Subject: 3D printed muscle-controlled hand, left side

Hello,

Our limb-loss club needs a 3D printed myoelectric hand prosthesis for members who have lost the fingers and thumb of the left hand through the palm. We expect 60 a year, each to its wearer's measure. Our own print workshop will build them. It can't pay for moulds, its longest printer takes 350 mm, and assembly is done by two volunteers. Materials and bought parts should stay under 300 euros a hand.

The first wearer's forearm is 66 mm across, 165 mm behind the wrist, and her wrist is 48 mm across. What is left of the palm is 34 mm thick at its heel and 26 mm at its end, 84 mm beyond the wrist. Her wrist is stiff and needn't bend. The ball of her thumb still moves and must stay free. The knob of bone on the little finger's side is tender. She can tense the muscle on the back of her forearm at will.

She wants to hold a 500 g bottle, 50 to 70 mm thick, and to pinch a pen between thumb and index finger. The hand should close within a second. The thumb must move in and out by itself, as her right hand is usually busy. One charge should give two hours of holding.

It may weigh 700 g at most. Nothing may reach more than 190 mm behind the wrist, or it meets her elbow. Worn, it may be 110 mm high, so that a wide coat sleeve passes over it.

One switch must stop everything, and she must then be able to pull the fingers open. It charges from an ordinary USB-C charger, but never while it is worn. The straps must come off for washing. Use is dry, but it may lie in a parked car at 50 °C.

Kind regards

The designer's answer:

## What the bottle and the stump ask for

A 500 g bottle weighs 4.9 N. Gripped from two sides with a friction of 0.3, it needs 4.9 / (2 × 0.3) = 8 N of squeeze, held for minutes. I aim for 12 N or more.

The stump fills the palm, so no finger motor fits there. The back of the forearm is free, within 190 mm of the wrist and 110 mm of height. The wrist is stiff, so one rigid shell can span hand and forearm and carry the cords past it.

## Where the motors go

A finger's cord has to travel up to 21 mm to close it.

| Option | Result |
|---|---|
| Four micro servos, one a finger | 21 mm within 180° needs a radius of 6.7 mm; 0.06 N m lasting gives 60 / 6.7 = 9 N a cord, too little |
| One servo for all fingers | Must last at about 1.1 N m, and index and middle finger can't pinch alone |
| **Two standard servos, a pair of fingers each** | 0.54 N m lasting, 2.0 N m at stall; 24 N a cord |
| Servos standing up | 110 mm high at the cover before any clearance |
| Servos lying side by side, spools outward | 2 × 52.5 = 105 mm wide on a 66 mm forearm |
| **Servos lying end to end, shafts opposed** | Box 135 mm long; the whole stands 90 mm high, 98 mm over the spools |

The battery lies beside the front servo. Behind the box its 50 mm would reach some 220 mm past the wrist. Standard servos also serve the price: gears, bearings and position sensor come in one bought unit.

## Two fingers on one cord

The cord runs 11.4 mm from the spool's axis, so the main cord pulls 540 / 11.4 = 47 N. It draws a slider, round which one finger cord passes from fingertip to fingertip. Each finger gets 23.7 N, and one goes on closing when the other has touched. A rigid tie would stop both. The slider's 24 mm take 121° of spool.

One cord bends both joints of a finger. Its lever is 6.1 mm at the straight knuckle, 9.7 mm at the bent one and 4.7 mm at the mid joint, so the knuckle leads. With a quarter lost to friction, the straight knuckle keeps 17.8 × 6.1 − 7.7 (spring) = 100 N mm, and the bent one about 155. Four fingers at 130 N mm, touching 40 mm from their pins, press with 13 N.

At stall the main cord pulls 2000 / 11.4 = 175 N and each idler bears 350 N. The idler runs on a 688 ball bearing on an 8 mm aluminium axle. Even taken over the full 8.9 mm to the axle's flange, bending is 350 × 8.9 / 50 = 62 MPa, low for 6061-T6. The base is 4.6 mm thick round the axles and 2.4 mm at its front end and under the board's sockets; its bending at stall has to be worked out. The cord pulls the servo's shaft 7.5 mm outside its boss; if a trial at 175 N wears the servo's bearing, the spool needs an outer one.

## A thumb that holds without current

A thumb set by hand would be cheaper, but the right hand is busy. So a micro servo sits in the thumb's root and swings it through 104°. The thumb with its servo weighs about 40 g, less than 35 mm from the axis: at most 0.014 N m against 0.06 lasting.

The grip is another matter. 13 N on the outer pad, 54 mm from the axis, is 0.70 N m, three times the servo's stall torque. So a sprung latch drops behind a band on the thumb's root and takes the thrust, 0.70 N m / 13 mm = 54 N. With the finger servos at stall it is 54 × 2.0 / 0.54 = 200 N, for which the PETG latch has yet to be calculated. The horn has 13.5° of free turn, which lifts the latch before the thumb swings out. The fingers open first, so the latch is unloaded. The band runs in the shell's hood and a pin carries the front end, which keeps side load off the servo's shaft.

## A socket for one limb

The socket follows her measures with 3 mm for foam. The shell is 286 mm long and prints in one piece. A scallop frees the ball of the thumb, and a hollow boss gives the tender bone about 7 mm more room. The back is 7 mm thick at the wrist, which hides the 2.7 mm channels for the cords' tubes.

## Pieces and processes

At 60 a year, each to measure, moulds never pay. PLA softens at 55 to 60 °C, too near a hot car for pressed pins. PETG keeps some 25 °C in hand.

| Pieces | Material | Process and what it asks |
|---|---|---|
| Shell | PETG | Printed back up on its rim, with supports; pin seats reamed |
| Finger bases, fingertips | PETG | Printed; pin holes drilled, but reamed in the bases' cheeks; tips have a flat palm face to stand on |
| Thumb | PETG | Printed on its side, layers along it |
| Box cover and base | PETG | Printed; the base has brass inserts for the cover's screws |
| Spools, sliders, latch | PETG | Printed solid |
| Idlers | Acetal | Turned in one chucking, groove true to the bearing seat |
| Idler axles | Aluminium 6061-T6 | Turned, flange square to the shank |
| Liners, battery pad | Foam | Laser-cut sheet |
| Finger and thumb pads | Rubber | Laser-cut sheet, wrapped and glued |
| Straps, bindings | Knitted loop fabric | Laser cut, sewn |
| Springs | Stainless spring steel 301 | Coiled |
| Controller board | FR4 | Etched, parts placed |

Bought: servos and horns, 3 mm stainless pins, 688 bearings, PTFE tube, battery, charger, switch, muscle sensor, connectors, fuse, cord, hook tape, inserts and screws.

## Cords, leads and power

The 0.8 mm polyethylene cords run in PTFE tubes, 2 mm outside and 1.1 mm inside. Slots under the liners open the channels for cleaning. The thumb's lead has a loop for the swing, then lies in a groove under the liner.

After a half-second squeeze the controller eases each finger servo to 0.25 A, and the gears' drag is to keep the grip: 2 × 0.25 A × 6 V = 3 W. The motor itself then gives only 2.0 × 0.25 / 2 = 0.25 N m of the 0.54, so the grip, and with it the 3 W, must be proved on the bench. The pack holds 7.4 V × 0.85 Ah = 6.3 Wh. With all servos stalled the 6 V rail needs 4.7 A of its 5 A; with so little to spare, the stall currents must be measured.

The changeover switch joins the battery to either the board or the charger. The charging port opens into the socket, where the forearm covers it.

## Putting it together

1. Build the fingers with their springs and pin them to the shell.
2. Fit the latch, then the thumb with its servo.
3. Build the drive on the bench, try it, and screw it to the shell as one unit.
4. Push in the tubes, draw the cords through and knot them in the fingertips.
5. Fit the sensor, liners, battery and cover, then thread the straps.

Knots, battery and drive stay in reach later. Small pockets let a blade lever out the knuckle pins.

## Against the brief

| Target | Verdict |
|---|---|
| 500 g bottle, 50 to 70 mm | To be tested; 13 N estimated, 8 N needed |
| Pen pinch | To be tested; index and thumb meet at 88° of knuckle, 1.6° before its stop |
| Closes in 1 s | To be tested under load; 0.21 s thumb + 0.30 s fingers unloaded |
| Thumb moves by itself | Met; 0.014 N m needed, 0.06 lasting |
| Two hours of holding | Missed; 6.3 / 3 = 2.1 h before converter losses. With a tenth lost, and 7.4 V × 0.025 A = 0.2 W for logic and sensor, it is 6.3 / (3 / 0.9 + 0.2) = 1.8 h. The pack must hold more than (3 / 0.9 + 0.2) × 2 = 7.1 Wh; the reserve for ageing and for the charge left when the controller lets go has to be worked out, and its pocket and the cover may grow |
| 700 g | 550 g estimated; to be weighed |
| 190 mm behind the wrist | Met, 171 mm at the switch |
| 110 mm high | 98 mm with the hand open; missed with the thumb swung in, about 145 mm. Question to the club: may the sleeve go on and off with the thumb out, when the hand is about 160 mm wide? |
| Fits the limb, thumb's ball and bone free | Made to measure; to be tried on |
| One switch stops all | Met; off, it parts the battery from the board that feeds all three servos |
| Fingers pulled open when off | To be tested against the gears' drag |
| USB-C, never while worn | The forearm blocks a straight plug; to be tested with low angled ones |
| Washable straps | To be tested; the ends with hook tape and binding are 4 mm thick overall and must squeeze through 3.5 mm slots; tape and binding lie side by side, so no spot is thicker than 2 + 1 = 3 mm |
| 50 °C | To be tested for creep; the pack's data sheet must allow it |
| 350 mm printer, no moulds | Met, 286 mm |
| 300 euros | Not costed; served by standard servos, printing and cut sheet; the parts list must be priced before release |
| 60 a year, two volunteers | Not shown; printing and assembly are to be timed on the first hand |
| Worked by one muscle | The sensor lies over it; how one signal commands grip, pinch and thumb has to be worked out and tried with her |

Trade-offs I accept:
- The mid joint of a free finger bends only about 30° while the knuckle runs its range, so fingers press with their pads and don't curl round small things.
- Only the servo lifts the latch, so the thumb stays in when the switch is off. The latch must get a release for her right hand, or a flat battery keeps her in her coat; where she can reach it has to be worked out, and whether she can then push the thumb out against its servo's gears has to be tested.
- The converter would overheat under repeated stalls, so the controller keeps to its half second. If its program hangs, the servos would overheat too. So the board must get a watchdog chip that resets the controller when it hears nothing from it for half a second, and a resistor that holds the converter off until the program switches it on again.
- Each finger joint's spring is wound up by hand while its pin goes in, which costs the volunteers time.
- Nothing is sealed.

Open points, not yet in the model below:
- Holding up release: battery, latch release, and watchdog with its resistor.
- Also awaited before release: the club's answer on the sleeve, the priced parts list, the strength of latch and base at stall, and the way one muscle signal commands the hand.

design.py (build123d, millimetres) builds the pieces and their assembly, and ends with product, the parts list, where each made piece names the folder of its shop programs. Its other words: bodies: what moves as one, the first standing still; joins: how the copies of a body hold; joints: a tree, each at 0 in the pose drawn; holds_by: the pair that keeps a setting, or hand, or load; flexible: thin and springy; stops: copies that meet at the end of a range; couples: gears, screws, belts and cables; followers: pushed along until they touch; springs: their two ends; cables: drawn only; order: each copy with the way it comes from, and how far; show: about six seconds of the product at work; stands: false if it is held, hung or bolted down; in_place: wound, tied or threaded where it sits; yearly: how many are made in a year; spec: the ratings, loads, sizes and flows of such a product; drives: what moves each axis; tools: tool points with their payload. Part 1 of 3:

FILE: design.py
import math
from bisect import bisect
from functools import cache
from itertools import accumulate

from build123d import *

# Left hand, back up: x toward the thumb, y toward the fingertips, y = 0 at the wrist.

# ---- Shell. Rows: left point, right point, bottom, top, widest line, fullness above, fullness below
SHELL_ROWS = [
    (-33, -166, 44, -166, 0, 56, 28, 3.0, 6),
    (-33, -130, 42, -130, 0, 56, 28, 3.0, 6),
    (-32.5, -95, 38.5, -95, 0, 56, 28, 2.9, 6),
    (-32, -60, 35, -60, 0, 56, 29, 2.7, 6),
    (-31, -30, 31.5, -30, 1, 55.5, 30, 2.6, 6),
    (-30.5, -4, 29, -4, 2, 55, 31, 2.6, 6),
    (-31, 10, 29.5, 10, 2, 55, 32, 2.6, 6),
    (-33.5, 25, 32, 25, 2, 54.5, 32, 2.6, 5.5),
    (-37, 42, 37, 43, 2, 53.5, 33, 2.6, 4.5),
    (-39, 58, 41.5, 63, 3, 52, 33, 2.7, 4),
    (-39.2, 73, 43.5, 83, 7, 50, 34, 2.8, 3.8),
    (-39, 80, 43.8, 91.5, 12, 48.8, 34.3, 2.9, 3.8),
    (-38.8, 87, 44, 99, 20, 47.5, 34.5, 3.1, 4.5),
    (-37.8, 100, 44.2, 113, 25, 45.2, 35, 3.4, 5.5),
    (-37.4, 116, 43.8, 127, 25.5, 44, 35, 3.6, 6),
]
SHELL_SIDE = [(-165, 70, 0), (-165, 49.5, 0), (-143, 46, 12), (-128, 13, 10), (27, 13, 15), (45, 5, 15), (140, 5, 0), (140, 70, 0)]  # y, z, radius
PLINTH, PLINTH_Z = [(-24, -37, 9), (31, -37, 8), (38, -143, 20), (25, -166, 6), (-27, -166, 6)], 41  # carries the box
# The wing's section from the back of the hand round the thumb's axis; rows: y, reach in x, top
WING_PROFILE = [(8, 49), (17, 51), (27, 48.6), (36, 45.8), (46, 44), (53, 40.5), (56, 32), (56, 22), (53, 16.5), (46, 15.5), (34, 15), (20, 17), (10, 30)]
WING_ROWS = [(-5, 50, 34), (-3, 53.5, 38), (0, 55.5, 45), (5, 56, 50), (13, 56, 51), (24, 56, 50.8), (34, 56, 48.8), (41, 56, 45), (45.5, 55.5, 39), (47.5, 53.5, 33)]
WING_EDGE = [(55.5, -1), (53.5, 6), (52.8, 18), (53.3, 30)]
SCALLOP_BACK = [(50, 99), (43, 98.5), (33, 94.5), (27.5, 85), (24, 73), (23, 61), (24.5, 49), (28, 37), (33, 29), (41, 22)]
SCALLOP_PALM = [(48, 105), (38.5, 99), (29.5, 89), (22, 80), (16.3, 68.5), (14.8, 56), (17, 45), (21.5, 35.5), (27.5, 28.5), (36, 21)]
SCALLOP_Z, SCALLOP_EDGE = (48, 8), 3
WING_FRONT, WING_LEAN, WING_ROUND = [(2, 38), (23, 28), (40.5, 49.5), (62, 60)], 0.2, 2  # its front edge at the floor, from inside the hand through the scallop's notch; how it leans out; its radius
REAR_CORNER = [(26.7, -166), (46, -138), (46, -166)]  # cut away behind the box
BOSS_AT, BOSS_D, BOSS_TOP = (21, 33), 21, -39.5  # side boss over the ulnar styloid

# ---- Socket, made to the limb's measure with room for the liner
LINER = 3
ARM_TOP, ARM_R = 48, 17
ARM_ROWS = [(-170, -30, 43), (0, -28, 26), (33, -30.5, 27.5)]  # y and the side walls: at the rear, at the wrist, at the heel of the hand
ARM_LINER_Y, ARM_LINER_ARC, ARM_LINER_LEG, WRIST_LINER_Y, WRIST_LINER_ARC = (-134, -1), 46, 15, (1, 31), 70
HAND_TURN = 10  # the socket's end follows the line of the knuckles
HAND_END, HAND_END_R, HAND_Z, HAND_SLOPE = 87, 16, 26, 6.5  # between the liners the stump has 34 at its heel and 26 at its end
HAND_START, HAND_SIDE, HAND_SIDE_R = 22, -24, 13
PALM_EDGE, HAND_LINER_STARTS, HAND_LINER_SIDE = 48, (49, 37), HAND_SIDE + HAND_SIDE_R + 0.5  # the liner starts on the palm and on the back
HAND_LINER_EDGE = [(0, 25), (10, 26), (20, 31), (28, 38), (35, 45.5), (42, 53), (47, 54), (53, 49), (61, 41.5), (72, 36), (86, 33), (104, 33)]  # along the sheet, across the hand

# ---- Fingers: x, y, z of the knuckle pin, pin to pin, pin to tip, width at the knuckle, at the mid joint, near the tip
FINGERS = {
    "Index": (35.5, 113, 35, 24, 49.5, 16.6, 14, 12),
    "Middle": (11.5, 109.5, 36, 32.5, 43.5, 16.6, 14.6, 11.6),
    "Ring": (-9.5, 109.5, 36, 30, 43.5, 16.6, 14.6, 11.6),
    "Little": (-29.3, 100.5, 35, 25, 43.5, 15, 13.2, 9.8),
}
KNUCKLE_R, LITTLE_KNUCKLE_R, MID_R = 8.2, 7.3, 7.3  # the cheeks' radii
TONGUES = {"Knuckle": (10.4, 4.6, 3), "Mid": (8.8, 4.3, 2.6)}  # width, radius about the pin, radius of the corners on the back
BASE_FLAT, TIP_FLAT = 9, 7  # palm faces below the pins
FLEX, RELIEF = 90, 45  # range, and slope of the faces on the palm side that meet at its end
SIDE_PLAY, ROUND_PLAY, SEAM, LEAD_IN = 0.3, 0.45, 0.6, 0.4
PIN_D, PIN_TIGHT, PIN_FREE, PIN_LOOSE = 3, 2.97, 3.2, 3.3  # hinge pins: reamed tight in the cheeks, drilled free in the tongue, printed loose where no reamer reaches
PIN_KNURL = (3.06, 1, 2.9)
MID_PIN, OUTER_PIN, LATCH_PIN, LONG_PIN = 15, 20, 30, 40  # lengths
MID_PIN_X, LONG_PIN_SEAT = 8, 6  # the mid pins' crowned ends stand out toward the thumb; so deep the long pin's hole is reamed
KNUCKLE_PINS = {"Index": (44, -1, OUTER_PIN), "Ring": (-18, 1, LONG_PIN), "Little": (-37.3, 1, OUTER_PIN)}  # x of the outer end, way in, length; ring and middle share one
PRY_POCKETS = [(19.8, 107.7, 7.2, 7.1), (-21, 98.7, 5, 3.6)]  # corner, size; from the palm a blade levers the knuckle pins out by their inner ends
SPRING_WIRE, SPRING_TURNS, SPRING_PITCH = 0.5, 8, 0.52
SPRINGS = {"Knuckle": (2.8, 9.5, 110), "Mid": (2.2, 7, 45)}  # coil radius, leg, preload angle: 7.7 N mm at straight and 0.07 a degree, 4.0 and 0.09
SPRING_SLOT, LEG_SEAT = 5, PIN_D / 2 + SPRING_WIRE
# The cord's lever is 6.1 at the straight knuckle and 9.7 at the bent one, but 4.7 on the mid joint's round tongue. So the knuckle leads and bears a push on the pad,
# and a free finger has bent its mid joint by only 30 degrees when the knuckle reaches its stop; just before that the index meets the thumb
CORD_D, CORD_HOLE, KNUCKLE_LEVER, CORD_RISE = 0.8, 1.6, 9.7, 30
CLOSED = {"Index": (88.4, 29.2), "Middle": (FLEX, 78), "Ring": (FLEX, 76), "Little": (FLEX, 68)}  # knuckle and mid joint, where the index meets the opposed thumb and the others meet the palm
BASE_LIP, TIP_LIP = 3, 2  # radii over which the cord turns
KNOT_AT, KNOT_D = 11.5, 4
FINGER_PAD, FINGER_PAD_R, FINGER_PAD_WRAP = (7, 22, 1, 3.3), 5.5, 85  # width, flat length, thickness, corner; its end is wrapped round the fingertip
INDEX_GAP, INDEX_TEETH = (3, 0.5), (3, 1.9, 3.5, 2.6)  # the opening on the index knuckle: length, corner; across it stand the teeth that are its stop: count, width, pitch, height

# ---- Guide tubes in the back wall, from each knuckle into the box
TUBE_D, TUBE_BORE, TUBE_BEND, CHANNEL_D = 2, 1.1, 35, 2.7
TUBE_WAYS = {  # corners, each rounded as widely as its straights allow
    "Index": [(33.5, 100.5, 33), (24.5, 93, 42), (16, 77, 46), (13, 25, 51), (16.5, -33.5, 50.4)],
    "Middle": [(8.5, 80, 46), (6, 25, 51.2), (7.5, -33, 51)],
    "Ring": [(-6.5, 78, 46), (-1.5, 25, 51.2), (1.5, -33, 51)],
    "Little": [(-23.5, 75, 45), (-9, 25, 51.1), (-9.5, -33, 50.8)],
}
WINDOW, WINDOWS_Y = (1.8, 24), (52, 2)  # open the channels to the socket, under the liners: here they are cleaned and the tubes are pushed on
LEAD_GROOVE, LEAD_SUNK = (3.3, 0.4), 0.9  # the thumb's lead lies under the liner: across and sunk; how deep the lead lies in it
LEAD_GROOVE_WAY = [(25.1, 4), (23.8, 26), (14, 45), (-2, 52), (-40, 62), (-80, 76)]  # y and angle on the socket's arch
LEAD_SLOT, LEAD_SLOT_AT = (6, 9), (18.2, -96.5)  # passes the plugs of thumb and sensor into the box

# ---- Thumb. Rows: inner point, outer point, half height, fullness
THUMB_X, THUMB_Z, THUMB_SWING = 48.5, 23, 104
THUMB_ROWS = [
    (36, 13, 69.3, 13, 8.5, 5), (36, 24, 70.5, 23, 8.5, 4.5), (41, 36, 73.5, 31, 8.5, 3.5), (52, 43, 77, 36.5, 8.5, 2.8),
    (61.5, 49.5, 81.5, 40.5, 8.5, 2.3), (72, 54.5, 86.5, 44.5, 8.2, 2.1), (81.7, 63.3, 94.5, 52, 7.8, 2), (90.1, 71.4, 102.5, 60.3, 7.5, 2),
    (97.8, 78.4, 109.3, 68, 7.2, 2), (105.8, 85.4, 114.8, 77.2, 6.4, 2), (112, 89.4, 118, 83.9, 5, 2), (116, 91, 120.2, 87.3, 3.2, 2), (118.3, 90.8, 119.6, 89.7, 1, 2),
]
THUMB_FLAT, THUMB_DEEPER = 10, (2.4, 2.4, 2.4, 1.8, 0.8)  # the palm side of its root, row by row
THUMB_FRONT, THUMB_PLAY, LUG_REAR, THUMB_PIN_Y = 39.4, 0.3, 4.4, 47.5  # faces between which the thumb swings; the pin's outer end
HOOD_PLAY, LUG_R, OPEN_STOP = 0.6, 5.8, 6.3  # round the root and the front lug; a step of the thumb meets the lug's side when it is spread
BAND_R, BAND_PLAY, BAND_FRONT, NOTCH_R, EAR_ROOM = 14.3, 0.2, 23, 12.2, 12.9  # a band on the root runs in the wing's hood and against a shoulder: it bears the grip, not the servo's shaft
STOP_FRONT, LEAD_NOTCH = 28, (0.5, 4.5)  # the pad on which the opposed thumb stops, and the lead's way over it
EAR_BOSS = (17, 4, 8.3, 8.2)  # beside the servo: from the axis, width, length, top
# Latch: drops behind the band when the thumb is opposed, and holds it without current. To open, the servo first turns its own horn, which lifts the latch by its toe
LATCH_AT, LATCH_AIM, LATCH_LIFT, LATCH_BACKLASH, HORN_TURN = (17.8, 148), 15.5, 15.5, 2, 13.5  # its pin from the thumb's axis; angles
LATCH_EYE, LATCH_REACH, LATCH_CHIN, LATCH_TOE = 3.2, 10.1, 1, (8.3, -58, 1.2)  # the toe's distance, angle and radius
LATCH_REAR, LATCH_BAR, LATCH_TOE_T = 0.4, 10, 3.7
LATCH_RIDE = math.degrees(math.asin((BAND_R + LATCH_CHIN) / LATCH_AT[0])) + LATCH_AT[1] - 180 - LATCH_AIM  # how far the band holds it up
LATCH_SPRING, LATCH_SPRING_AT, LATCH_SEAT = (0.3, 3.2, 5), 6.5, (3.7, 1)  # wire, across, fitted length; from the pin; its holes
PAD_LINE, PAD_ANGLE, PAD_T = (70.5, 53.3), 40, 3  # the straight inner edge that carries the pads
THUMB_PADS = {"Inner": (11.5, 0.3, 27, 8, 20, 8), "Outer": (42, 1.7, 32, 7, 23, 22)}  # along the edge, out from it, length, seat radius, width, roll upward

# ---- Micro servo (metal gears in the SG90's case), from the bottom of its case
MICRO_Y = 31
MICRO_CASE, MICRO_SHORT = (22.5, 12, 22), 6
MICRO_EAR, MICRO_EAR_T, MICRO_EAR_OUT, MICRO_HOLES = 15.8, 2.5, 4.7, 27.5
MICRO_BOSS, MICRO_SPLINE, MICRO_SPLINE_D = 26, 29.2, 4.8
ARM_HORN, ARM_HORN_Z = (24, 4.8, 2.6, 7, 4), 26.4  # length, width, thickness, hub, height

# ---- Drive box, about its own centre; its height follows from the servos
BOX_X, BOX_Y, BOX_Z, BOX_TOP, BOX_WALL, BOX_PLAY = 4.5, -100, 53, 90, 2, 0.3
BOX_PLAN = [  # corner, radius
    (-38.5, 67, 24), (33.5, 67, 21), (33.5, 14, 8), (40, 7, 8), (40, -47, 22), (28.5, -62, 10), (20, -62, 6), (15, -67.5, 6),
    (-33.5, -67.5, 11), (-33.5, -12.5, 8), (-39.3, -5, 8),
]
BOX_EDGE, BOX_SLOPE = 3, (-57, 35)  # edge radius; where the top starts to fall to the rear, and its angle
HUMP_R, HUMP_RISE, HUMP_U, HUMP_SHOULDER, HUMP_BLEND = 36, 8, 17.5, 3.5, 7
COVER_SCREW = (7.2, 3.5)
VENT, VENT_PITCH, VENT_COUNT, VENT_ROWS = (1.6, 9), 4, 7, (64, 80)  # low and high in the wall on the little finger's side, so that air rises through the box
VENTS_V = (-34, 33)  # by the board and by the front servo
# Inside the box
BASE_T, RIM_H = 2.4, 4.6
DECK_V, SCREW_SEAT = 14, 6.6  # from here to the rear the floor is as thick as the rim and bears the idlers' pull; across the seats of the screws in it
DECK_WELLS = [(-30.5, -48, 27, 30.5), (-26, -60.5, 9.5, 4), (24, -22, 15, 40)]  # corner and size: under the board's sockets, under its programming header, behind the battery
BASE_SCREWS = [(-22, 55.5), (21.5, 55.5), (23, -6), (-26.3, -56)]  # a driver reaches them with the drive complete, so it comes off as one
SPOOL_U, SPOOL_V, SPOOL_Z = 31.5, 20.5, 75.5  # the front spool's groove, which lies at -u; the rear one lies opposite
DRUM_R, FLANGE_R, SPOOL_T = 11, 13.5, 6.5
SERVO_U, SERVO_PLAY = 16.5, 0.4  # bottom of the case; play at each of its ends
SERVO_CASE, SERVO_SHORT, SERVO_GROMMET = (40, 20, 38), 10, 3.5  # standard servo (DS3218)
SERVO_EAR, SERVO_EAR_T, SERVO_EARS, SERVO_HOLES, SERVO_HOLE_D = 27.7, 2.5, 54.5, (49.5, 10), 4.2
SERVO_BOSS, SERVO_SPLINE, SERVO_SPLINE_D = 40.5, 44.5, 5.9
HORN_Z, HORN_H, HORN_D, HORN_T, HORN_PCD = 41, 5, 20, 2.5, 14
POST_T, POST_W, POST_FOOT, POST_KNEE = 10.5, 7.8, 6.5, 63
LANE_U, LOOP_R, TRAVEL = 8.5, 5.5, 24  # the fingers close in 21; the rest takes up the cords' slack and stretch
CORD_Z, MAIN_Z = 59, 61.9  # heights of the finger cords and of the main cords
BULKHEAD_V, TRACK_TOP = (45.5, 60), 65.4  # the front servo lies on the tracks and is their roof
SLIDER_R, SLIDER_NOSE, SLIDER_TOP = 6.4, 5.2, TRACK_TOP - 0.4
IDLER_BEARING = (8, 16, 5)  # 688
IDLER_BACK, IDLER_Z, IDLER_FLANGE, IDLER_PLAY = 23, MAIN_Z - IDLER_BEARING[2] / 2, 12.7, 0.5
IDLER_U, IDLER_R = (SPOOL_U + LANE_U) / 2, (SPOOL_U - LANE_U) / 2
IDLER_SEAT, IDLER_LIP = 15.92, (14, 1)  # the lip's bore and thickness
IDLER_T, IDLER_GROOVE = IDLER_BEARING[2] + IDLER_LIP[1], IDLER_BEARING[2] / 2 + IDLER_LIP[1]
AXLE_SHANK, AXLE_FLANGE, AXLE_BOSS = (8.008, IDLER_Z + IDLER_BEARING[2] - BOX_Z), (17, 1.5), (12.8, 10.4)  # diameter (m5) and length; the base's boss, and its top under the inner ring
GROOVE_W, GROOVE_FLANK = 0.9, 30  # the idler's groove: width of its floor, slope of its sides
BATTERY, BATTERY_AT, BATTERY_Z, BATTERY_PAD = (12, 50, 30), (24.7, 25), 56, (8, 36, 3)  # the cover squeezes the pad by a third
BATTERY_PLAY, BATTERY_WALL = 0.4, 1.4  # walls part it from the front servo and the rear spool
XT30, XT30_PITCH, XT30_CUP, XT30_AT = (10.2, 5.2, 10, 14), 5, 2.5, (-6, 77)
FUSE, FUSE_LEG = (2.8, 7.1), (0.6, 4)
PANEL_U, PANEL_V, PANEL_TOP, PANEL_T = (-17.5, -3.5), -66.8, 79, 3.6
SWITCH_U, PANEL_Z = sum(PANEL_U) / 2, 70
SWITCH_CUT = (8.6, 13.6)  # KCD11 rocker switch
CHARGER, CHARGER_AT, CHARGER_Z, USB_PLUG = (17, 4.6, 24), (5, -61.3), 54.6, (13, 7.2)  # the USB-C plug's body is 12.35 x 6.5 at most
BOARD_T, BOARD_AT, BOARD_Z = 1.6, (-12.8, -33.5), 58.4
BOARD_PLAN = [(18, 16.8, 1.5), (-18, 16.8, 1.5), (-18, -18.4, 1.5), (-10, -18.4, 1), (-10, -27.8, 1.5), (7.4, -27.8, 1.5), (7.4, -16.8, 1), (18, -16.8, 1.5)]
BOARD_HOLES, BOARD_RESTS = [(-6.3, 13.7), (-6.4, -20)], [(-16.6, 5.8), (-16.6, -8.2), (15, 0)]  # plugs, screws, trimmer and programming pins stand on the strip that lies free beside the rear servo
# JST headers: x, y, kind. Kinds: length, width, height of the header and of its plug, pitch, and how far the pins stand off the housing's middle
SOCKETS = {"Sensor": (-13.7, 13.9, "ZH"), "Thumb": (-12.9, 8.8, "PH"), "Front": (-12, 2.5, "XH"), "Rear": (-12, -4.4, "XH"), "Power": (-12.6, -12.7, "VH")}
JST = {"ZH": (6, 3.5, 4.5, 4.9, 1.5, 0.45), "PH": (7.9, 4.5, 6, 6.4, 2, 0.55), "XH": (9.9, 5.75, 7, 8.2, 2.5, 0.5), "VH": (7.9, 8.5, 9.4, 14.9, 3.96, 0.55)}
SOCKET_FLOOR = 1.6
INSERT_D, INSERT_L, PILOT_35, PILOT_22, M3_CLEAR = 4, 4, 3, 1.9, 3.4

# ---- Straps: rear edge, inner runs left and right, outer run left, reach of the loop, height of its shoulder
STRAP_W, STRAP_T, BINDING_W, BINDING_T = 53, 2, 7.5, 1
STRAPS = {"Front": (-54.5, -25.8, 24, -37.5, 67.5, 25), "Rear": (-123.5, -27, 31.5, -37.5, 63, 25)}
SLOT_Z, SLOT_PLAY = 37.5, 0.5
HOOK_TAPE, HOOK_X = (50, 38, 1), -1  # on each end; it closes anywhere on the strap's loop pile
SENSOR, SENSOR_AT, SENSOR_SUNK, ELECTRODE = (20.7, 52.3, 4), (5.3, -100), 1.6, (11, 1.5, 17)  # in the socket's roof, over the finger extensors


# ======== Helpers
def section(xa, ya, xb, yb, z0, z1, mid, upper, lower):
    """An upright outline between two points of the plan. Fullness 2 is an ellipse, 6 nearly square."""
    a, b, fine = Vector(xa, ya, mid), Vector(xb, yb, mid), []
    for k in range(361):
        across, up = math.sin(math.radians(k)), -math.cos(math.radians(k))
        n, high = (upper, z1 - mid) if up > 0 else (lower, mid - z0)
        r = (abs(across) ** n + abs(up) ** n) ** (-1 / n)
        fine.append((a + b) / 2 + (b - a) / 2 * (r * across) + Vector(0, 0, high * r * up))
    run = [0, *accumulate((q - p).length for p, q in zip(fine, fine[1:]))]
    spots = [(bisect(run, s := run[-1] * k / 28) - 1, s) for k in range(28)]
    points = [fine[i] + (fine[i + 1] - fine[i]) * ((s - run[i]) / (run[i + 1] - run[i])) for i, s in spots]
    way = lambda k: (points[k + 1] - points[k - 1]) * (2 / 3) - (points[k + 2] - points[k - 2]) / 12
    spans = ((-5, 5), (5, 23))  # the underside, and the rest
    return Wire([Edge.make_spline([points[k] for k in range(i, j + 1)], [way(i), way(j)], parameters=list(range(j - i + 1)), scale=False) for i, j in spans])


def curve(points, closed=False):
    return Edge.make_spline(points, periodic=closed, parameters=list(range(len(points) + closed)))


def even(rows, count, sizes):
    """Rows at even steps, on curves through the given rows that never overshoot them."""
    steps = [math.dist(a[:sizes], b[:sizes]) for a, b in zip(rows, rows[1:])]
    rates = [[(v - u) / h for u, v in zip(a, b)] for a, b, h in zip(rows, rows[1:], steps)]
    slopes = [rates[0], *([2 * p * q / (p + q) if p * q > 0 else 0 for p, q in zip(a, b)] for a, b in zip(rates, rates[1:])), rates[-1]]
    run, out = [0, *accumulate(steps)], []
    for i in range(count):
        s = run[-1] * i / (count - 1)
        k = min(bisect(run, s), len(steps)) - 1
        t, h = (s - run[k]) / steps[k], steps[k]
        out.append([(1 + 2 * t) * (1 - t) ** 2 * a + t * (1 - t) ** 2 * h * p + t * t * (3 - 2 * t) * b + t * t * (t - 1) * h * q
                    for a, b, p, q in zip(rows[k], rows[k + 1], slopes[k], slopes[k + 1])])
    return out


def skin(rows, count):
    return Solid.make_loft([section(*row) for row in even(rows, count, 6)])


def rounded_polygon(corners):
    """A sketch from corners (x, y, radius)."""
    with BuildSketch() as sketch:
        Polygon(*[c[:2] for c in corners], align=None)
        for x, y, radius in corners:
            if radius:
                fillet(sketch.vertices().sort_by_distance((x, y, 0))[0], radius)
    return sketch.sketch


def serration(d, teeth):
    """The section of a servo's spline."""
    with BuildSketch() as sketch:
        Polygon(*[polar(d / 2 - 0.25 * (k % 2), 180 * k / teeth) for k in range(2 * teeth)], align=None)
    return sketch.sketch


def bent(corners, radius=60):
    """A path of straights and arcs through space, with no arc wider than radius."""
    p, edges = [Vector(c) for c in corners], []
    reach, start = [], p[0]
    for a, b, c in zip(p, p[1:], p[2:]):
        reach.append(radius * math.tan(math.radians((b - a).get_angle(c - b) / 2)))
    need = [0, *reach, 0]
    room = [min(1, ((b - a).length - 1) / (m + n)) for a, b, m, n in zip(p, p[1:], need, need[1:])]
    for a, b, c, length, before, after in zip(p, p[1:], p[2:], reach, room, room[1:]):
        into, out = (b - a).normalized(), (c - b).normalized()
        length *= min(before, after)
        edges += [Edge.make_line(start, b - into * length), Edge.make_tangent_arc(b - into * length, into, start := b + out * length)]
    return Wire([*edges, Edge.make_line(start, p[-1])])


def pipe(path, d, bore=0):
    with BuildPart() as part:
        with BuildSketch(Plane(path @ 0, z_dir=path % 0)):
            Circle(d / 2)
            if bore:
                Circle(bore / 2, mode=Mode.SUBTRACT)
        sweep(path=path)
    return part.part


def lead_hole(d, depth, over=0):
    """A hole that goes down from z = 0, with a chamfer at its mouth; on a curved face the chamfer runs on over it."""
    with BuildPart() as hole:
        with BuildSketch(Plane.XZ):
            Polygon((0, over), (0, -depth), (d / 2, -depth), (d / 2, -LEAD_IN), (d / 2 + LEAD_IN + over, over), align=None)
        revolve(axis=Axis.Z)
    return hole.part


def polar(r, angle):
    return r * math.cos(math.radians(angle)), r * math.sin(math.radians(angle))


def across_y(y):
    """A sketch plane at y, with x to the right and z up; it extrudes toward -y."""
    return Plane.XZ.offset(-y)


UP, DOWN = (Align.CENTER, Align.CENTER, Align.MIN), (Align.CENTER, Align.CENTER, Align.MAX)
BOX = Pos(BOX_X, BOX_Y)
HAND = Plane.XY.rotated((0, 0, HAND_TURN))


# ======== Finger joints, about a pin along x at the origin
def nose(width, radius, back=0):
    """The plan of a tongue's back."""
    return rounded_polygon([(-width / 2, -back, radius), (width / 2, -back, radius), (width / 2, 30, 0), (-width / 2, 30, 0)])


def spring_sag(joint):
    """The legs press the coil down onto its pin."""
    return SPRINGS[joint][0] - (SPRING_WIRE + PIN_D) / 2


@cache
def fork_cut(joint, cheek_r, left, right, toothed=False):
    """What the piece behind a pin loses: it keeps two round cheeks, a stop on the back and a seat for the spring's leg."""
    tongue, round_r, nose_r = TONGUES[joint]
    gap, corner, heel = tongue + 2 * SIDE_PLAY, (INDEX_GAP[1] if toothed else nose_r) + SIDE_PLAY, polar(14, 180 + RELIEF)
    below = [(0, 0), heel, (heel[0], -30), (30, -30), (30, 0)]
    with BuildPart() as cut:
        extrude(nose(gap, corner), amount=15, dir=(0, 0, 1))
        extrude(Pos(0, 0, cheek_r - 0.5) * nose(gap, corner, SEAM), amount=9, dir=(0, 0, 1))
        with BuildSketch(Plane.YZ.offset(left)):
            Polygon(*below, (30, cheek_r + 8), (0, cheek_r + 8), align=None)
            Circle(cheek_r, mode=Mode.SUBTRACT)
        extrude(amount=right - left, dir=(1, 0, 0))
        with BuildSketch(Plane.YZ):
            Polygon(*below, align=None)
            Circle(round_r + ROUND_PLAY)
        extrude(amount=gap / 2, both=True)
        with Locations((0, 0, LEG_SEAT)):
            Box(SPRING_SLOT, SPRINGS[joint][1] + 1, 2, align=(Align.CENTER, Align.MAX, Align.MAX))
        if toothed:
            with Locations((0, INDEX_GAP[0], round_r + SIDE_PLAY)), GridLocations(INDEX_TEETH[2], 0, INDEX_TEETH[0], 1):
                Box(INDEX_TEETH[1], 6, INDEX_TEETH[3], align=(Align.CENTER, Align.MAX, Align.MIN), mode=Mode.SUBTRACT)
    return cut.part


@cache
def tongue_cut(joint, cheek_r, toothed=False):
    """What the piece ahead of a pin loses: it keeps a tongue, slotted for the spring. At the mid joint the slot leaves a drum for the cord."""
    (tongue, round_r, nose_r), (coil, leg, _) = TONGUES[joint], SPRINGS[joint]
    behind, front = [(0, 20), (-30, 20), (-30, -30), polar(30, -RELIEF), (0, 0)], INDEX_GAP[0] if toothed else 0
    with BuildPart() as keep:
        with BuildSketch(Plane.YZ):
            Polygon((0, 0), polar(30, -RELIEF), (30, 0), align=None)
            Circle(round_r)
        extrude(amount=tongue / 2, both=True)
        extrude(nose(tongue, 0 if toothed else nose_r, -front), amount=15, dir=(0, 0, 1))
    with BuildPart() as cut:
        with BuildSketch(Plane.YZ):
            Polygon(*behind, align=None)
            Circle(cheek_r + ROUND_PLAY)
        extrude(amount=12, both=True)
        if toothed:
            Box(tongue, front, 15, align=(Align.CENTER, Align.MIN, Align.MIN))
        add(keep.part, mode=Mode.SUBTRACT)
        with BuildSketch(Plane.YZ):
            Polygon((0, 0), (front, 1), (front, round_r + 1), (-30, round_r + 1), (-30, -30), polar(30, -97 if joint == "Mid" else -RELIEF), align=None)
            Circle(coil + SPRING_WIRE / 2 + spring_sag(joint) + 0.2)
            with Locations((0, LEG_SEAT)):
                Rectangle(leg + 1, 1.4, align=(Align.MIN, Align.MAX))
        extrude(amount=SPRING_SLOT / 2, both=True)
        with Locations(*[Plane((side * (tongue / 2 + 0.1), 0, 0), z_dir=(side, 0, 0)) for side in (1, -1)]):
            add(lead_hole(PIN_FREE, tongue / 2))
    return cut.part


def knuckle_r(name):
    return LITTLE_KNUCKLE_R if name == "Little" else KNUCKLE_R


def base_lip():
    """The centre of the lip over which the cord enters a finger base."""
    return polar(KNUCKLE_LEVER + CORD_D / 2 + BASE_LIP, -RELIEF)


def pad_seat(name):
    """The axis of the round seat under a fingertip's end."""
    return FINGERS[name][4] - FINGER_PAD_R - FINGER_PAD[2], FINGER_PAD_R - TIP_FLAT


def finger_row(y, width, bottom, top, upper=2.1, lower=2.9, mid=None):
    return (-width / 2, y, width / 2, y, bottom, top, (bottom + top) / 2 if mid is None else mid, upper, lower)


@cache
def finger_base(name):
    length, _, root, mid, _ = FINGERS[name][3:]
    top, low = knuckle_r(name), -BASE_FLAT - 0.7
    rows = [finger_row(-6, root, low, top - 0.1, 2.6, 2.9, 0), finger_row(7, root, low, top - 0.1, 2.4, 2.9, 0),
            finger_row(length - 5, mid + 0.4, low, MID_R - 0.1, 2.4, 3.6, 0), finger_row(length + 9, mid - 0.2, low, MID_R - 0.2, 2.5, 4, 0)]
    lip, roof = base_lip(), 0.4 - TONGUES["Mid"][1]
    with BuildPart() as base:
        add(skin(rows, 8))
        split(bisect_by=Plane.XY.offset(-BASE_FLAT))
        add(tongue_cut("Knuckle", top, name == "Index"), mode=Mode.SUBTRACT)
        with Locations((0, length, 0)):
            add(fork_cut("Mid", MID_R, -12, 12), mode=Mode.SUBTRACT)
        with Locations(Plane((mid / 2, length, 0), z_dir=(1, 0, 0))):
            add(lead_hole(PIN_TIGHT, 20, 1), mode=Mode.SUBTRACT)
        with BuildSketch(Plane.YZ):  # the cord's way
            Polygon((0, roof), (0, lip[1]), lip, (lip[0], lip[1] + BASE_LIP), (length, lip[1] + BASE_LIP), (length, roof), align=None)
            with Locations(lip):
                Circle(BASE_LIP, mode=Mode.SUBTRACT)
        extrude(amount=CORD_HOLE / 2, both=True, mode=Mode.SUBTRACT)
    return base.part


def tip_way(along, drop=0):
    """A point of the cord's way in a fingertip: it rises from the drum to the knot."""
    return tuple(a + b for a, b in zip(polar(TONGUES["Mid"][1] + drop, CORD_RISE - 90), polar(along, CORD_RISE)))


@cache
def finger_tip(name):
    length, _, mid, end = FINGERS[name][4:]
    dome, low, high, point = 8.5, -TIP_FLAT - 0.7, 4.2, -1
    rows = [finger_row(-6, mid - 0.2, low, MID_R - 0.1, 2.3), finger_row(8, mid - 0.2, low, MID_R - 0.1, 2.3), finger_row(length / 2, (2 * mid + end) / 3, low, 6.3), finger_row(length - dome, end, low, high, lower=3.6)]
    for f in (0.9, 0.72, 0.5, 0.28, 0.1):
        rows.append(finger_row(length - dome * (1 - math.sqrt(1 - f * f)), end * f, point + (low - point) * math.sqrt(f), point + (high - point) * f, lower=3.6))
    mouth = polar((TONGUES["Mid"][1] + CORD_HOLE) / math.cos(math.radians(90 - RELIEF - CORD_RISE)), -RELIEF)
    with BuildPart() as tip:
        add(skin(rows, 26))
        with BuildSketch(Plane.YZ):  # the palm face and the pad's seat
            y, z = pad_seat(name)
            Polygon((-10, -TIP_FLAT), (-10, -12), (y + 10, -12), (y + 10, z), (y, z), (y, -TIP_FLAT), align=None)
            with Locations((y, z)):
                Circle(FINGER_PAD_R, mode=Mode.SUBTRACT)
        extrude(amount=12, both=True, mode=Mode.SUBTRACT)
        add(tongue_cut("Mid", MID_R), mode=Mode.SUBTRACT)
        # The cord's way, and an open pocket in which the knot can be tied again
        way = rounded_polygon([(*tip_way(-6), 0), (*polar(14, -RELIEF), 0), (*mouth, TIP_LIP), (*tip_way(10, CORD_HOLE), 0), (*tip_way(10), 0)])
        extrude(Plane.YZ * way, amount=CORD_HOLE / 2, both=True, mode=Mode.SUBTRACT)
        with Locations((0, KNOT_AT, 2.5)):
            Cylinder(KNOT_D / 2, 12, align=DOWN, mode=Mode.SUBTRACT)
    return tip.part


def make_index_finger_base():
    return finger_base("Index")


def make_middle_finger_base():
    return finger_base("Middle")


def make_ring_finger_base():
    return finger_base("Ring")


def make_little_finger_base():
    return finger_base("Little")


def make_index_fingertip():
    return finger_tip("Index")


def make_fingertip():
    """Shared by the middle and the ring finger."""
    return finger_tip("Middle")


def make_little_fingertip():
    return finger_tip("Little")


def make_finger_pad():
    """About the axis of its round seat."""
    width, flat, thick, corner = FINGER_PAD
    with BuildPart() as pad:
        with BuildSketch(Plane.YZ):
            Circle(FINGER_PAD_R + thick)
            Circle(FINGER_PAD_R, mode=Mode.SUBTRACT)
            Polygon((0, 0), (0, -20), polar(20, FINGER_PAD_WRAP - 90), align=None, mode=Mode.INTERSECT)
            with Locations((0, -FINGER_PAD_R)):
                Rectangle(flat, thick, align=Align.MAX)
        extrude(amount=width / 2, both=True)
        across = pad.edges().filter_by(lambda e: abs(e.length - thick) < 0.01).group_by(Axis.Y)
        fillet(across[0] + across[-1], corner)
    return pad.part


def torsion_spring(joint):
    """About z, wound up by its preload while the finger is straight."""
    (radius, leg, _), length = SPRINGS[joint], SPRING_TURNS * SPRING_PITCH
    with BuildLine() as wire:
        coil = Helix(SPRING_PITCH, length, radius, center=(0, 0, -length / 2))
        Line(coil @ 0 - Vector(0, leg), coil @ 0)
        Line(coil @ 1, coil @ 1 + Vector(0, leg))
    with BuildPart() as spring:
        with BuildSketch(Plane(coil @ 0 - Vector(0, leg), z_dir=(0, 1, 0))):
            Circle(SPRING_WIRE / 2)
        sweep(path=wire.wire())
    return spring.part


def make_return_spring():
    return torsion_spring("Knuckle")


def make_mid_return_spring():
    return torsion_spring("Mid")


# ======== Guide tubes
def anchor_x(name):
    """Where a finger's cord meets its slider."""
    return BOX_X + {"Index": LANE_U + LOOP_R, "Middle": LANE_U - LOOP_R, "Ring": LOOP_R - LANE_U, "Little": -LANE_U - LOOP_R}[name]


@cache
def tube_path(name):
    """From just behind the knuckle's sloping face to the seat in the box's bulkhead."""
    mouth = Vector(FINGERS[name][:3]) + Vector(0, *polar(KNUCKLE_LEVER, 180 + RELIEF)) + Vector(0, *polar(0.9, 90 + RELIEF))
    seat = BOX_Y + BULKHEAD_V[0] + 1.5
    return bent([mouth, *TUBE_WAYS[name], (anchor_x(name), seat + 5.5, CORD_Z), (anchor_x(name), seat, CORD_Z)], TUBE_BEND)


@cache
def channel(name):
    path = tube_path(name)
    return pipe(Wire([Edge.make_line(path @ 0 - (path % 0) * 4, path.edges()[0] @ 1), *path.edges()[1:]]), CHANNEL_D)


def window(name, y):
    """A slot from a channel down into the socket."""
    path = tube_path(name)
    t = min(range(200), key=lambda k: abs((path @ (k / 200)).Y - y)) / 200
    with BuildPart() as slot:
        with Locations(Plane(path @ t, x_dir=(path % t).cross(Vector(0, 0, 1)), z_dir=path % t)):
            Box(WINDOW[0], 8, WINDOW[1], align=(Align.CENTER, Align.MIN, Align.CENTER))
    return slot.part


def guide_tube(name):
    return pipe(tube_path(name), TUBE_D, TUBE_BORE)


def make_index_guide_tube():
    return guide_tube("Index")


def make_middle_guide_tube():
    return guide_tube("Middle")


def make_ring_guide_tube():
    return guide_tube("Ring")


def make_little_guide_tube():
    return guide_tube("Little")


# ======== Shell
def arm_wall(side, y):
    """Where the socket's left (-1) or right (1) wall stands at y, and the axis of its rounding."""
    (y0, *rear), (y1, *front) = ARM_ROWS[:2] if y <= ARM_ROWS[1][0] else ARM_ROWS[1:]
    slope = (front[side > 0] - rear[side > 0]) / (y1 - y0)
    x = rear[side > 0] + slope * (y - y0)
    return x, x - side * ARM_R * math.hypot(1, slope)


@cache
def arm_room():
    """The socket of forearm and wrist: an arch, open below."""
    with BuildPart() as room:
        loft([across_y(y) * rounded_polygon([(left, 0, 0), (right, 0, 0), (right, ARM_TOP, ARM_R), (left, ARM_TOP, ARM_R)]) for y, left, right in ARM_ROWS], ruled=True)
    return room.part


def lead_groove(sunk):
    """From the thumb's room up the socket's wall and along its roof to the slot under the box."""
    (y, _), z = LEAD_GROOVE_WAY[0], THUMB_Z + sum(LEAD_NOTCH) / 2
    arch = [Vector(arm_wall(1, y)[1], y, ARM_TOP - ARM_R) + Plane.XZ.from_local_coords(polar(ARM_R + sunk, angle)) for y, angle in LEAD_GROOVE_WAY]
    return [(THUMB_X - BAND_R, y, z), (arm_wall(1, y)[0] + sunk, y, z), *arch, (LEAD_SLOT_AT[0], LEAD_SLOT_AT[1] + 2, ARM_TOP + sunk)]


def hand_height(y):
    """Half the height of the stump's socket."""
    dy, dz = polar(HAND_END_R, 90 - HAND_SLOPE)
    return dz + (HAND_END - HAND_END_R + dy - y) * math.tan(math.radians(HAND_SLOPE))


@cache
def hand_room():
    """The stump's socket, square to the line of the knuckles: a wedge with a round end and a round little-finger side."""
    dy, dz = polar(HAND_END_R, 90 - HAND_SLOPE)
    y, high = HAND_END - HAND_END_R + dy, hand_height(HAND_START)
    with BuildPart() as wedge:
        with BuildSketch(Plane.YZ.offset(HAND_SIDE)):
            with BuildLine():
                Polyline((y, HAND_Z + dz), (HAND_START, HAND_Z + high), (HAND_START, HAND_Z - high), (y, HAND_Z - dz))
                ThreePointArc((y, HAND_Z - dz), (HAND_END, HAND_Z), (y, HAND_Z + dz))
            make_face()
        extrude(amount=95, dir=(1, 0, 0))
        fillet(wedge.edges().group_by(Axis.X)[0].sort_by(Axis.Y)[1:], HAND_SIDE_R)
    with BuildPart() as room:
        with Locations(HAND.location):
            add(wedge.part)
        with BuildSketch():  # it starts at the wrist's arch and keeps clear of the wing
            y, _, right = ARM_ROWS[-1]
            Polygon((-50, y - 1), (right + 3.5, y - 1), (50, 70), (50, 110), (-50, 110), align=None)
        extrude(amount=60, mode=Mode.INTERSECT)
        with Locations((right - 6, y + 6.5, ARM_TOP - 3.5)):  # leaves the back a blunt edge at the scallop's rear end
            Box(20, 10, 10, align=(Align.MIN, Align.MAX, Align.MIN), mode=Mode.SUBTRACT)
    return room.part


@cache
def scallop_cut():
    """The opening for the ball of the wearer's thumb, from the index knuckle to the wing."""
    wires = []
    for z in (62, -2):
        f = (z - SCALLOP_Z[1]) / (SCALLOP_Z[0] - SCALLOP_Z[1])
        edge = [Vector(xp + (xb - xp) * f, yp + (yb - yp) * f, z) for (xb, yb), (xp, yp) in zip(SCALLOP_BACK, SCALLOP_PALM)]
        rest = [edge[-1], Vector(70, 22, z), Vector(70, 100, z), edge[0]]
        wires.append(Wire([curve(edge), *(Edge.make_line(a, b) for a, b in zip(rest, rest[1:]))]))
    return Solid.make_loft(wires, ruled=True)


def wing_section(y, reach, top):
    x0, z0 = WING_PROFILE[0][0], THUMB_Z
    wide, high = max(x for x, z in WING_PROFILE), max(z for x, z in WING_PROFILE)
    return Wire([curve([Vector(x0 + (x - x0) * (reach - x0) / (wide - x0), y, z0 + (z - z0) * ((top - z0) / (high - z0) if z > z0 else 1)) for x, z in WING_PROFILE], closed=True)])


def on_thumb_axis(y):
    """A sketch plane about the thumb's axis; it extrudes toward -y."""
    return Plane((THUMB_X, y, THUMB_Z), x_dir=(1, 0, 0), z_dir=(0, -1, 0))


def latch_place(lift):
    """The latch about the thumb's axis: x runs from its pin to its nose."""
    return Pos(*polar(*LATCH_AT)) * Rot(0, 0, LATCH_AIM + lift)


def latch_spring_place():
    return on_thumb_axis(BAND_FRONT - LATCH_BAR / 2).location * latch_place(LATCH_RIDE) * Pos(LATCH_SPRING_AT, LATCH_EYE - LATCH_SEAT[1]) * Rot(-90, 0, 0)


@cache
def thumb_room():
    """What the wing leaves free for the thumb, its servo, the horn and the latch."""
    length, width, thick, hub, height = ARM_HORN
    horn_rear, shoulder, hood, lug = MICRO_Y - ARM_HORN_Z - height, MICRO_Y - MICRO_EAR - THUMB_PLAY, BAND_FRONT + THUMB_PLAY, THUMB_FRONT + THUMB_PLAY
    rear, eye, pin = LATCH_REAR - THUMB_PLAY, LATCH_EYE + SIDE_PLAY, Pos(*polar(*LATCH_AT))
    with BuildPart() as room:
        with BuildSketch(on_thumb_axis(55)):  # open below, but for the front lug
            Polygon((-12, 0), (-18, -25), (25, -25), (25, 0), align=None)
            Circle(LUG_R, mode=Mode.SUBTRACT)
        extrude(amount=55 - LUG_REAR)
        with Locations(on_thumb_axis(STOP_FRONT).location * Rot(0, 0, -THUMB_SWING) * Pos(0, -THUMB_FLAT)):  # the pad on which the thumb's flat stops
            Box(16, 10, STOP_FRONT - hood, align=(Align.MIN, Align.MAX, Align.MIN), mode=Mode.SUBTRACT)
        for radius, start, end in ((EAR_ROOM, LUG_REAR, shoulder), (BAND_R + BAND_PLAY, shoulder, hood), (THUMB_FLAT + HOOD_PLAY, hood, lug)):
            with Locations(on_thumb_axis(end)):
                Cylinder(radius, end - start, align=UP)
        with BuildSketch(on_thumb_axis(MICRO_Y + 1)):  # room for the lead's loop, and its notch into the socket
            Circle(EAR_ROOM)
            Polygon((0, LEAD_NOTCH[0]), polar(20, 95), (-20, 20), (-20, LEAD_NOTCH[0]), align=None, mode=Mode.INTERSECT)
            Polygon((-9, LEAD_NOTCH[0]), (-9, LEAD_NOTCH[1]), (-24, LEAD_NOTCH[1]), (-24, LEAD_NOTCH[0]), align=None)
        extrude(amount=MICRO_Y + 1 - hood)
        with BuildSketch(on_thumb_axis(lug)):  # a square face for the latch's pin; it leaves no feather edge at the wing's front
            Polygon((-24, -20), (-5, -20), (-5, 9), (-11, 13), (-24, 13), align=None)
        extrude(amount=lug - STOP_FRONT)
        with BuildSketch(Plane.XY.offset(THUMB_Z - 10)):
            with BuildLine():
                edge = Spline(*WING_EDGE, (THUMB_X + OPEN_STOP, lug))
                Polyline(edge @ 1, (THUMB_X + OPEN_STOP, 49), (70, 49), (70, WING_EDGE[0][1]), WING_EDGE[0])
            make_face()
        extrude(amount=40, dir=(0, 0, 1))
        with BuildSketch(on_thumb_axis(LUG_REAR + 1)):  # the horn floats here: it closes the thumb against the ledge, and opens it against the latch
            Polygon((-length / 2 - 1, -width / 2), (-hub / 2 - 1, -width / 2), (-hub / 2 - 1, -12), (15, -12), (15, 7.5), (-length / 2 - 1, 7.5), align=None)
        extrude(amount=LUG_REAR + 1 - rear)
        with Locations(on_thumb_axis(horn_rear)):  # round the horn screw's head
            Cylinder(2.95, 8, align=UP)
        with BuildSketch(on_thumb_axis(hood)):
            with Locations(latch_place(LATCH_LIFT)):
                Circle(eye)
                Polygon((-eye, 0), (-eye, -10.5), (7, -10.5), (7, 0), align=None)
        extrude(amount=hood - rear)
        with BuildSketch(on_thumb_axis(hood)):
            with Locations(latch_place(LATCH_LIFT)):
                Polygon((0, LATCH_EYE), (0, -6), (LATCH_REACH + 0.5, -6), (LATCH_REACH + 0.5, LATCH_EYE), align=None)
        extrude(amount=LATCH_BAR + 2 * THUMB_PLAY)
        with Locations(latch_spring_place()):
            Cylinder(LATCH_SEAT[0] / 2, LATCH_SPRING[2], align=UP)
        with Locations(on_thumb_axis(STOP_FRONT).location * pin * Rot(180, 0, 0)):
            add(lead_hole(PIN_TIGHT, 6))
        with Locations(on_thumb_axis(LATCH_REAR).location * pin * Rot(180, 0, 0)):
            add(lead_hole(PIN_FREE, LATCH_PIN - STOP_FRONT + LATCH_REAR + 0.6))
        with Locations(on_thumb_axis(THUMB_PIN_Y).location * Rot(180, 0, 0)):
            add(lead_hole(PIN_TIGHT, 9))
    return room.part


@cache
def shell_skin():
    with BuildPart() as boss:
        for x, r in ((BOSS_TOP, BOSS_D / 2 - 1.5), (BOSS_TOP + 12, BOSS_D / 2 + 0.7)):
            with BuildSketch(Plane.YZ.offset(x)):
                with Locations(BOSS_AT):
                    Circle(r)
        loft()
        fillet(boss.edges().group_by(Axis.X)[0], 3)
    with BuildPart() as wing:
        add(Solid.make_loft([wing_section(*row) for row in even(WING_ROWS, 16, 3)]))
        with BuildSketch():
            Polygon(*WING_FRONT, (0, 60), (0, WING_FRONT[0][1]), align=None)
        extrude(amount=65, dir=(WING_LEAN, 0, 1), mode=Mode.SUBTRACT)
        fillet(wing.edges().filter_by(lambda e: (e @ 0.5).Y > THUMB_FRONT - 5 and (e @ 0.5).X > WING_FRONT[1][0] and (e @ 0.5).Z > THUMB_Z - 5), WING_ROUND)
    with BuildPart() as body:
        add(skin(SHELL_ROWS, 36))
        add(scallop_cut(), mode=Mode.SUBTRACT)
        fillet(body.edges().sort_by_distance((*SCALLOP_BACK[5], SCALLOP_Z[0]))[0], SCALLOP_EDGE)
        add(wing.part)
        add(boss.part)
        with BuildSketch():
            Polygon(*REAR_CORNER[::-1], align=None)
        extrude(amount=60, mode=Mode.SUBTRACT)
        extrude(Pos(0, 0, PLINTH_Z) * rounded_polygon(PLINTH), amount=BOX_Z + 1 - PLINTH_Z, dir=(0, 0, 1))
        extrude(Plane.YZ * rounded_polygon(SHELL_SIDE), amount=70, both=True, mode=Mode.INTERSECT)
    return body.part

@cache
def make_shell():
    with BuildPart() as shell:
        add(shell_skin())
        extrude(Pos(BOX_X, BOX_Y, BOX_Z) * box_plan(-BOX_PLAY), amount=10, dir=(0, 0, 1), mode=Mode.SUBTRACT)
        # Socket, and the open palm behind its edge
        add(arm_room(), mode=Mode.SUBTRACT)
        add(hand_room(), mode=Mode.SUBTRACT)
        with Locations(Plane((BOSS_TOP + 3, *BOSS_AT), z_dir=(1, 0, 0))):  # the side boss is hollow, so that the bone bears on nothing
            Cone(BOSS_D / 2 - 5, BOSS_D / 2 - 1.5, 13, align=UP, mode=Mode.SUBTRACT)
        with BuildSketch():
            y, left, right = ARM_ROWS[-1]
            with Locations(((left + right) / 2, y - 4)):
                Ellipse((right - left) / 2 - 0.8, PALM_EDGE - y + 4)
                Rectangle((right - left) / 2 - 2, PALM_EDGE - y + 4, align=Align.MIN)
        extrude(amount=HAND_Z - 3, mode=Mode.SUBTRACT)
        add(thumb_room(), mode=Mode.SUBTRACT)
        # Knuckles
        xs = [f[0] for f in FINGERS.values()]
        lanes = [xs[0] + 15, xs[0] - 9, (xs[1] + xs[2]) / 2, xs[2] - 8.5, xs[3] - 15]
        for (name, (x, y, z, *_)), right, left in zip(FINGERS.items(), lanes, lanes[1:]):
            with Locations((x, y, z)):
                add(fork_cut("Knuckle", knuckle_r(name), left - x, right - x, name == "Index"), mode=Mode.SUBTRACT)
        for name, (x, way, length) in KNUCKLE_PINS.items():  # the long pin is tight in its outer cheek and loose in those behind
            with Locations(Plane((x, *FINGERS[name][1:3]), z_dir=(-way, 0, 0))):
                add(lead_hole(PIN_TIGHT, length + 1, 1.5), mode=Mode.SUBTRACT)
                if length == LONG_PIN:
                    with Locations((0, 0, -LONG_PIN_SEAT)):
                        Cylinder(PIN_LOOSE / 2, length + 1 - LONG_PIN_SEAT, align=DOWN, mode=Mode.SUBTRACT)
        for x, y, *size in PRY_POCKETS:
            with Locations((x, y, FINGERS["Middle"][2] + 1.8)):
                Box(*size, 20, align=(Align.MIN, Align.MIN, Align.MAX), mode=Mode.SUBTRACT)
        # Strap slots, their seats eased for the straps
        for y, left, right, *_ in STRAPS.values():
            floor, roof = SLOT_Z - STRAP_T / 2, SLOT_Z + STRAP_T / 2 + BINDING_T + SLOT_PLAY
            slot = [(-3, floor - 3), (1, floor - 3), (1.9, floor - 0.9), (4, floor), (30, floor), (30, roof), (-3, roof)]
            with BuildSketch(across_y(y + STRAP_W + SLOT_PLAY)):
                for x, side in ((left, -1), (right, 1)):
                    Polygon(*[(x + side * u, z) for u, z in slot[::side]], align=None)
            extrude(amount=STRAP_W + 2 * SLOT_PLAY, mode=Mode.SUBTRACT)
        # Channels for the guide tubes, groove and slot for the leads, seats for the sensor, the idlers' axles and the inserts, and the way to the charging port
        for name in FINGERS:
            with Locations((anchor_x(name), BOX_Y + BOX_PLAN[0][1] - 1, BOX_Z - 3.6)):
                Box(CHANNEL_D + 0.6, 11, 6, align=(Align.CENTER, Align.MAX, Align.MIN), mode=Mode.SUBTRACT)
            add(channel(name), mode=Mode.SUBTRACT)
            add([window(name, y) for y in WINDOWS_Y], mode=Mode.SUBTRACT)
        add(pipe(bent(lead_groove(LEAD_GROOVE[1]), 12), LEAD_GROOVE[0]), mode=Mode.SUBTRACT)
        with BuildSketch(Plane.XY.offset(ARM_TOP + SENSOR_SUNK)):
            with Locations(SENSOR_AT):
                RectangleRounded(SENSOR[0] + 1, SENSOR[1] + 1, 6)
        extrude(amount=-3, mode=Mode.SUBTRACT)
        with BuildSketch(Plane.XY.offset(BOX_Z)):
            with Locations(LEAD_SLOT_AT):
                RectangleRounded(*LEAD_SLOT, 1)
            with Locations((BOX_X + CHARGER_AT[0], BOX_Y + CHARGER_AT[1] - 3)):
                RectangleRounded(USB_PLUG[0], USB_PLUG[1] + 6, 2)
        extrude(amount=-12, mode=Mode.SUBTRACT)
        with Locations(*[BOX * Pos(*idler_at(side), BOX_Z) for side in (1, -1)]):
            Cylinder(AXLE_FLANGE[0] / 2 + 0.5, AXLE_FLANGE[1] + 0.3, align=DOWN, mode=Mode.SUBTRACT)
        with Locations(*[(BOX_X + u, BOX_Y + v, BOX_Z) for u, v in BASE_SCREWS]):
            add(lead_hole(INSERT_D, 15), mode=Mode.SUBTRACT)
    return shell.part


# ======== Liners: foam sheet, glued face down, with curled flanges
def flanged_sheet(outline, flanges, radius):
    """outline runs anticlockwise; a flange (from, to, angle, leg) curls up from a stretch of it."""
    with BuildPart() as sheet:
        with BuildSketch():
            Polygon(*outline, align=None)
        extrude(amount=LINER)
        for a, b, angle, leg in flanges:
            way = (Vector(b) - Vector(a)).normalized()
            with BuildSketch(Plane(Vector(b) + Vector(0, 0, radius), x_dir=way.cross(Vector(0, 0, 1)), z_dir=-way)):
                Circle(radius)
                Circle(radius - LINER, mode=Mode.SUBTRACT)
                Polygon((0, 0), (0, -2 * radius), polar(2 * radius, angle / 2 - 90), polar(2 * radius, angle - 90), align=None, mode=Mode.INTERSECT)
                if leg:
                    with Locations((radius, 0)):
                        Rectangle(LINER, leg, align=(Align.MAX, Align.MIN))
            extrude(amount=math.dist(a, b))
    return sheet.part


def arch_flat(left, right, shapes):
    """A liner of the arch, seen from the limb, so that x is mirrored. Between each two y of a side stands a flange of one shape."""
    edge = lambda side, y: (-arm_wall(side, y)[1], y)
    flanges = [(edge(-1, a), edge(-1, b), *shape) for a, b, shape in zip(left, left[1:], shapes)]
    flanges += [(edge(1, b), edge(1, a), *shape) for a, b, shape in zip(right, right[1:], shapes)][::-1]
    return [edge(-1, left[0]), edge(-1, left[-1]), edge(1, right[-1]), edge(1, right[0])], flanges, ARM_R


def arm_liner_flat():
    """Flaps line the side walls between the straps; a notch from the rear frees the sensor."""
    rear, front = ARM_LINER_Y
    ys = [rear, STRAPS["Rear"][0] + STRAP_W + 3, STRAPS["Front"][0] - 3, front]
    outline, flanges, radius = arch_flat(ys, ys, [(ARM_LINER_ARC, 0), (90, ARM_LINER_LEG), (ARM_LINER_ARC, 0)])
    x, half, end = -SENSOR_AT[0], SENSOR[0] / 2 + 0.5, SENSOR_AT[1] + SENSOR[1] / 2 + 0.5
    return [*outline, (x - half, rear), (x - half, end), (x + half, end), (x + half, rear)], flanges, radius


def make_forearm_liner():
    return flanged_sheet(*arm_liner_flat())


def wrist_liner_flat():
    return arch_flat(WRIST_LINER_Y, WRIST_LINER_Y, [(WRIST_LINER_ARC, 0)])


def make_wrist_liner():
    return flanged_sheet(*wrist_liner_flat())


def side_liner_flat():
    """The little finger's side of the stump's socket: x along the hand, y across its height."""
    half = lambda y: hand_height(y) - HAND_SIDE_R / math.cos(math.radians(HAND_SLOPE))
    rear, front = HAND_LINER_STARTS[1] + 4, HAND_END - HAND_END_R - 1
    outline = [(rear, -half(rear)), (front, -half(front)), (front, half(front)), (rear, half(rear))]
    return outline, [(*outline[:2], 80, 0), (*outline[2:], 80, 0)], HAND_SIDE_R


def make_side_liner():
    return flanged_sheet(*side_liner_flat())


def hand_liner_lengths():
    """Of the flat on the palm, the bend and the flat on the back, in the middle of the sheet."""
    palm, back = ((HAND_END - HAND_END_R + polar(HAND_END_R, 90 - HAND_SLOPE)[0] - start) / math.cos(math.radians(HAND_SLOPE)) for start in HAND_LINER_STARTS)
    return palm, (HAND_END_R - LINER / 2) * math.radians(180 - 2 * HAND_SLOPE), back


def hand_liner_point(s, x, depth):
    """s along the sheet from the palm round to the back, x across the hand, depth from the glued face."""
    flat, bend, _ = hand_liner_lengths()
    arc = min(max(s - flat, 0), bend)
    angle = HAND_SLOPE - 90 + math.degrees(arc / (HAND_END_R - LINER / 2))
    return Vector(x, HAND_END - HAND_END_R, HAND_Z) + Vector(0, *polar(HAND_END_R - depth, angle)) + Vector(0, *polar(s - flat - arc, angle + 90))


def hand_liner_edge():
    return even(HAND_LINER_EDGE, 60, 2)


def make_hand_liner():
    """One sheet from the palm round the end of the stump to the back, cut to the scallop."""
    flat, bend, back = hand_liner_lengths()
    marks = (0.5, flat, flat + bend / 2, flat + bend, flat + bend + back)
    rims = [curve([hand_liner_point(s, x, depth) for s, x in hand_liner_edge()]) for depth in (-1, LINER + 1)]
    with BuildPart() as liner:
        with BuildLine() as outline:
            sides = [[hand_liner_point(s, HAND_LINER_SIDE, depth) for s in marks] for depth in (0, LINER)]
            for p in sides:
                Line(p[0], p[1])
                ThreePointArc(*p[1:4])
                Line(p[3], p[4])
            for end in (0, -1):
                Line(sides[0][end], sides[1][end])
        extrude(Face(outline.wire()), amount=80, dir=(1, 0, 0))
        add(min(liner.part.split(Face.make_surface_from_curves(*rims), Keep.ALL), key=lambda s: s.center().X), mode=Mode.REPLACE)
    return liner.part


# ======== Thumb
def pad_plane(name):
    """On the axis of a pad's round seat: x along the thumb, z through the middle of the pad."""
    along, proud, _, radius, _, roll = THUMB_PADS[name]
    way, out = Vector(*polar(1, PAD_ANGLE)), Vector(*polar(1, PAD_ANGLE + 90))
    c, s = polar(1, roll)
    return Plane(Vector(*PAD_LINE, THUMB_Z) + way * along + out * (proud - radius), x_dir=way, z_dir=out * c + Vector(0, 0, s))


def thumb_pad(name):
    """An oval of rubber sheet, wrapped round the thumb."""
    # Glued down, its ends also follow the thumb's slight curve along its length
    length, radius, width = THUMB_PADS[name][2:5]
    oval = [(length / 2 * c, 90 + math.degrees(width / 2 * s / (radius + PAD_T / 2))) for c, s in (polar(1, 15 * k) for k in range(24))]
    rims = [curve([Vector(x, *polar(r, angle)) for x, angle in oval], closed=True) for r in (radius - 1, radius + PAD_T + 1)]
    with BuildPart() as pad:
        with BuildSketch(Plane((0, 0, 0), x_dir=(0, 0, -1), z_dir=(1, 0, 0))):
            Circle(radius + PAD_T)
            Circle(radius, mode=Mode.SUBTRACT)
        extrude(amount=length / 2 + 3, both=True)
        add(min(pad.part.split(Face.make_surface_from_curves(*rims), Keep.ALL), key=lambda s: s.volume), mode=Mode.REPLACE)
    return pad.part


def make_inner_thumb_pad():
    return thumb_pad("Inner")


def make_outer_thumb_pad():
    return thumb_pad("Outer")


def micro_holes():
    return [MICRO_CASE[0] / 2 - MICRO_SHORT + side * MICRO_HOLES / 2 for side in (-1, 1)]
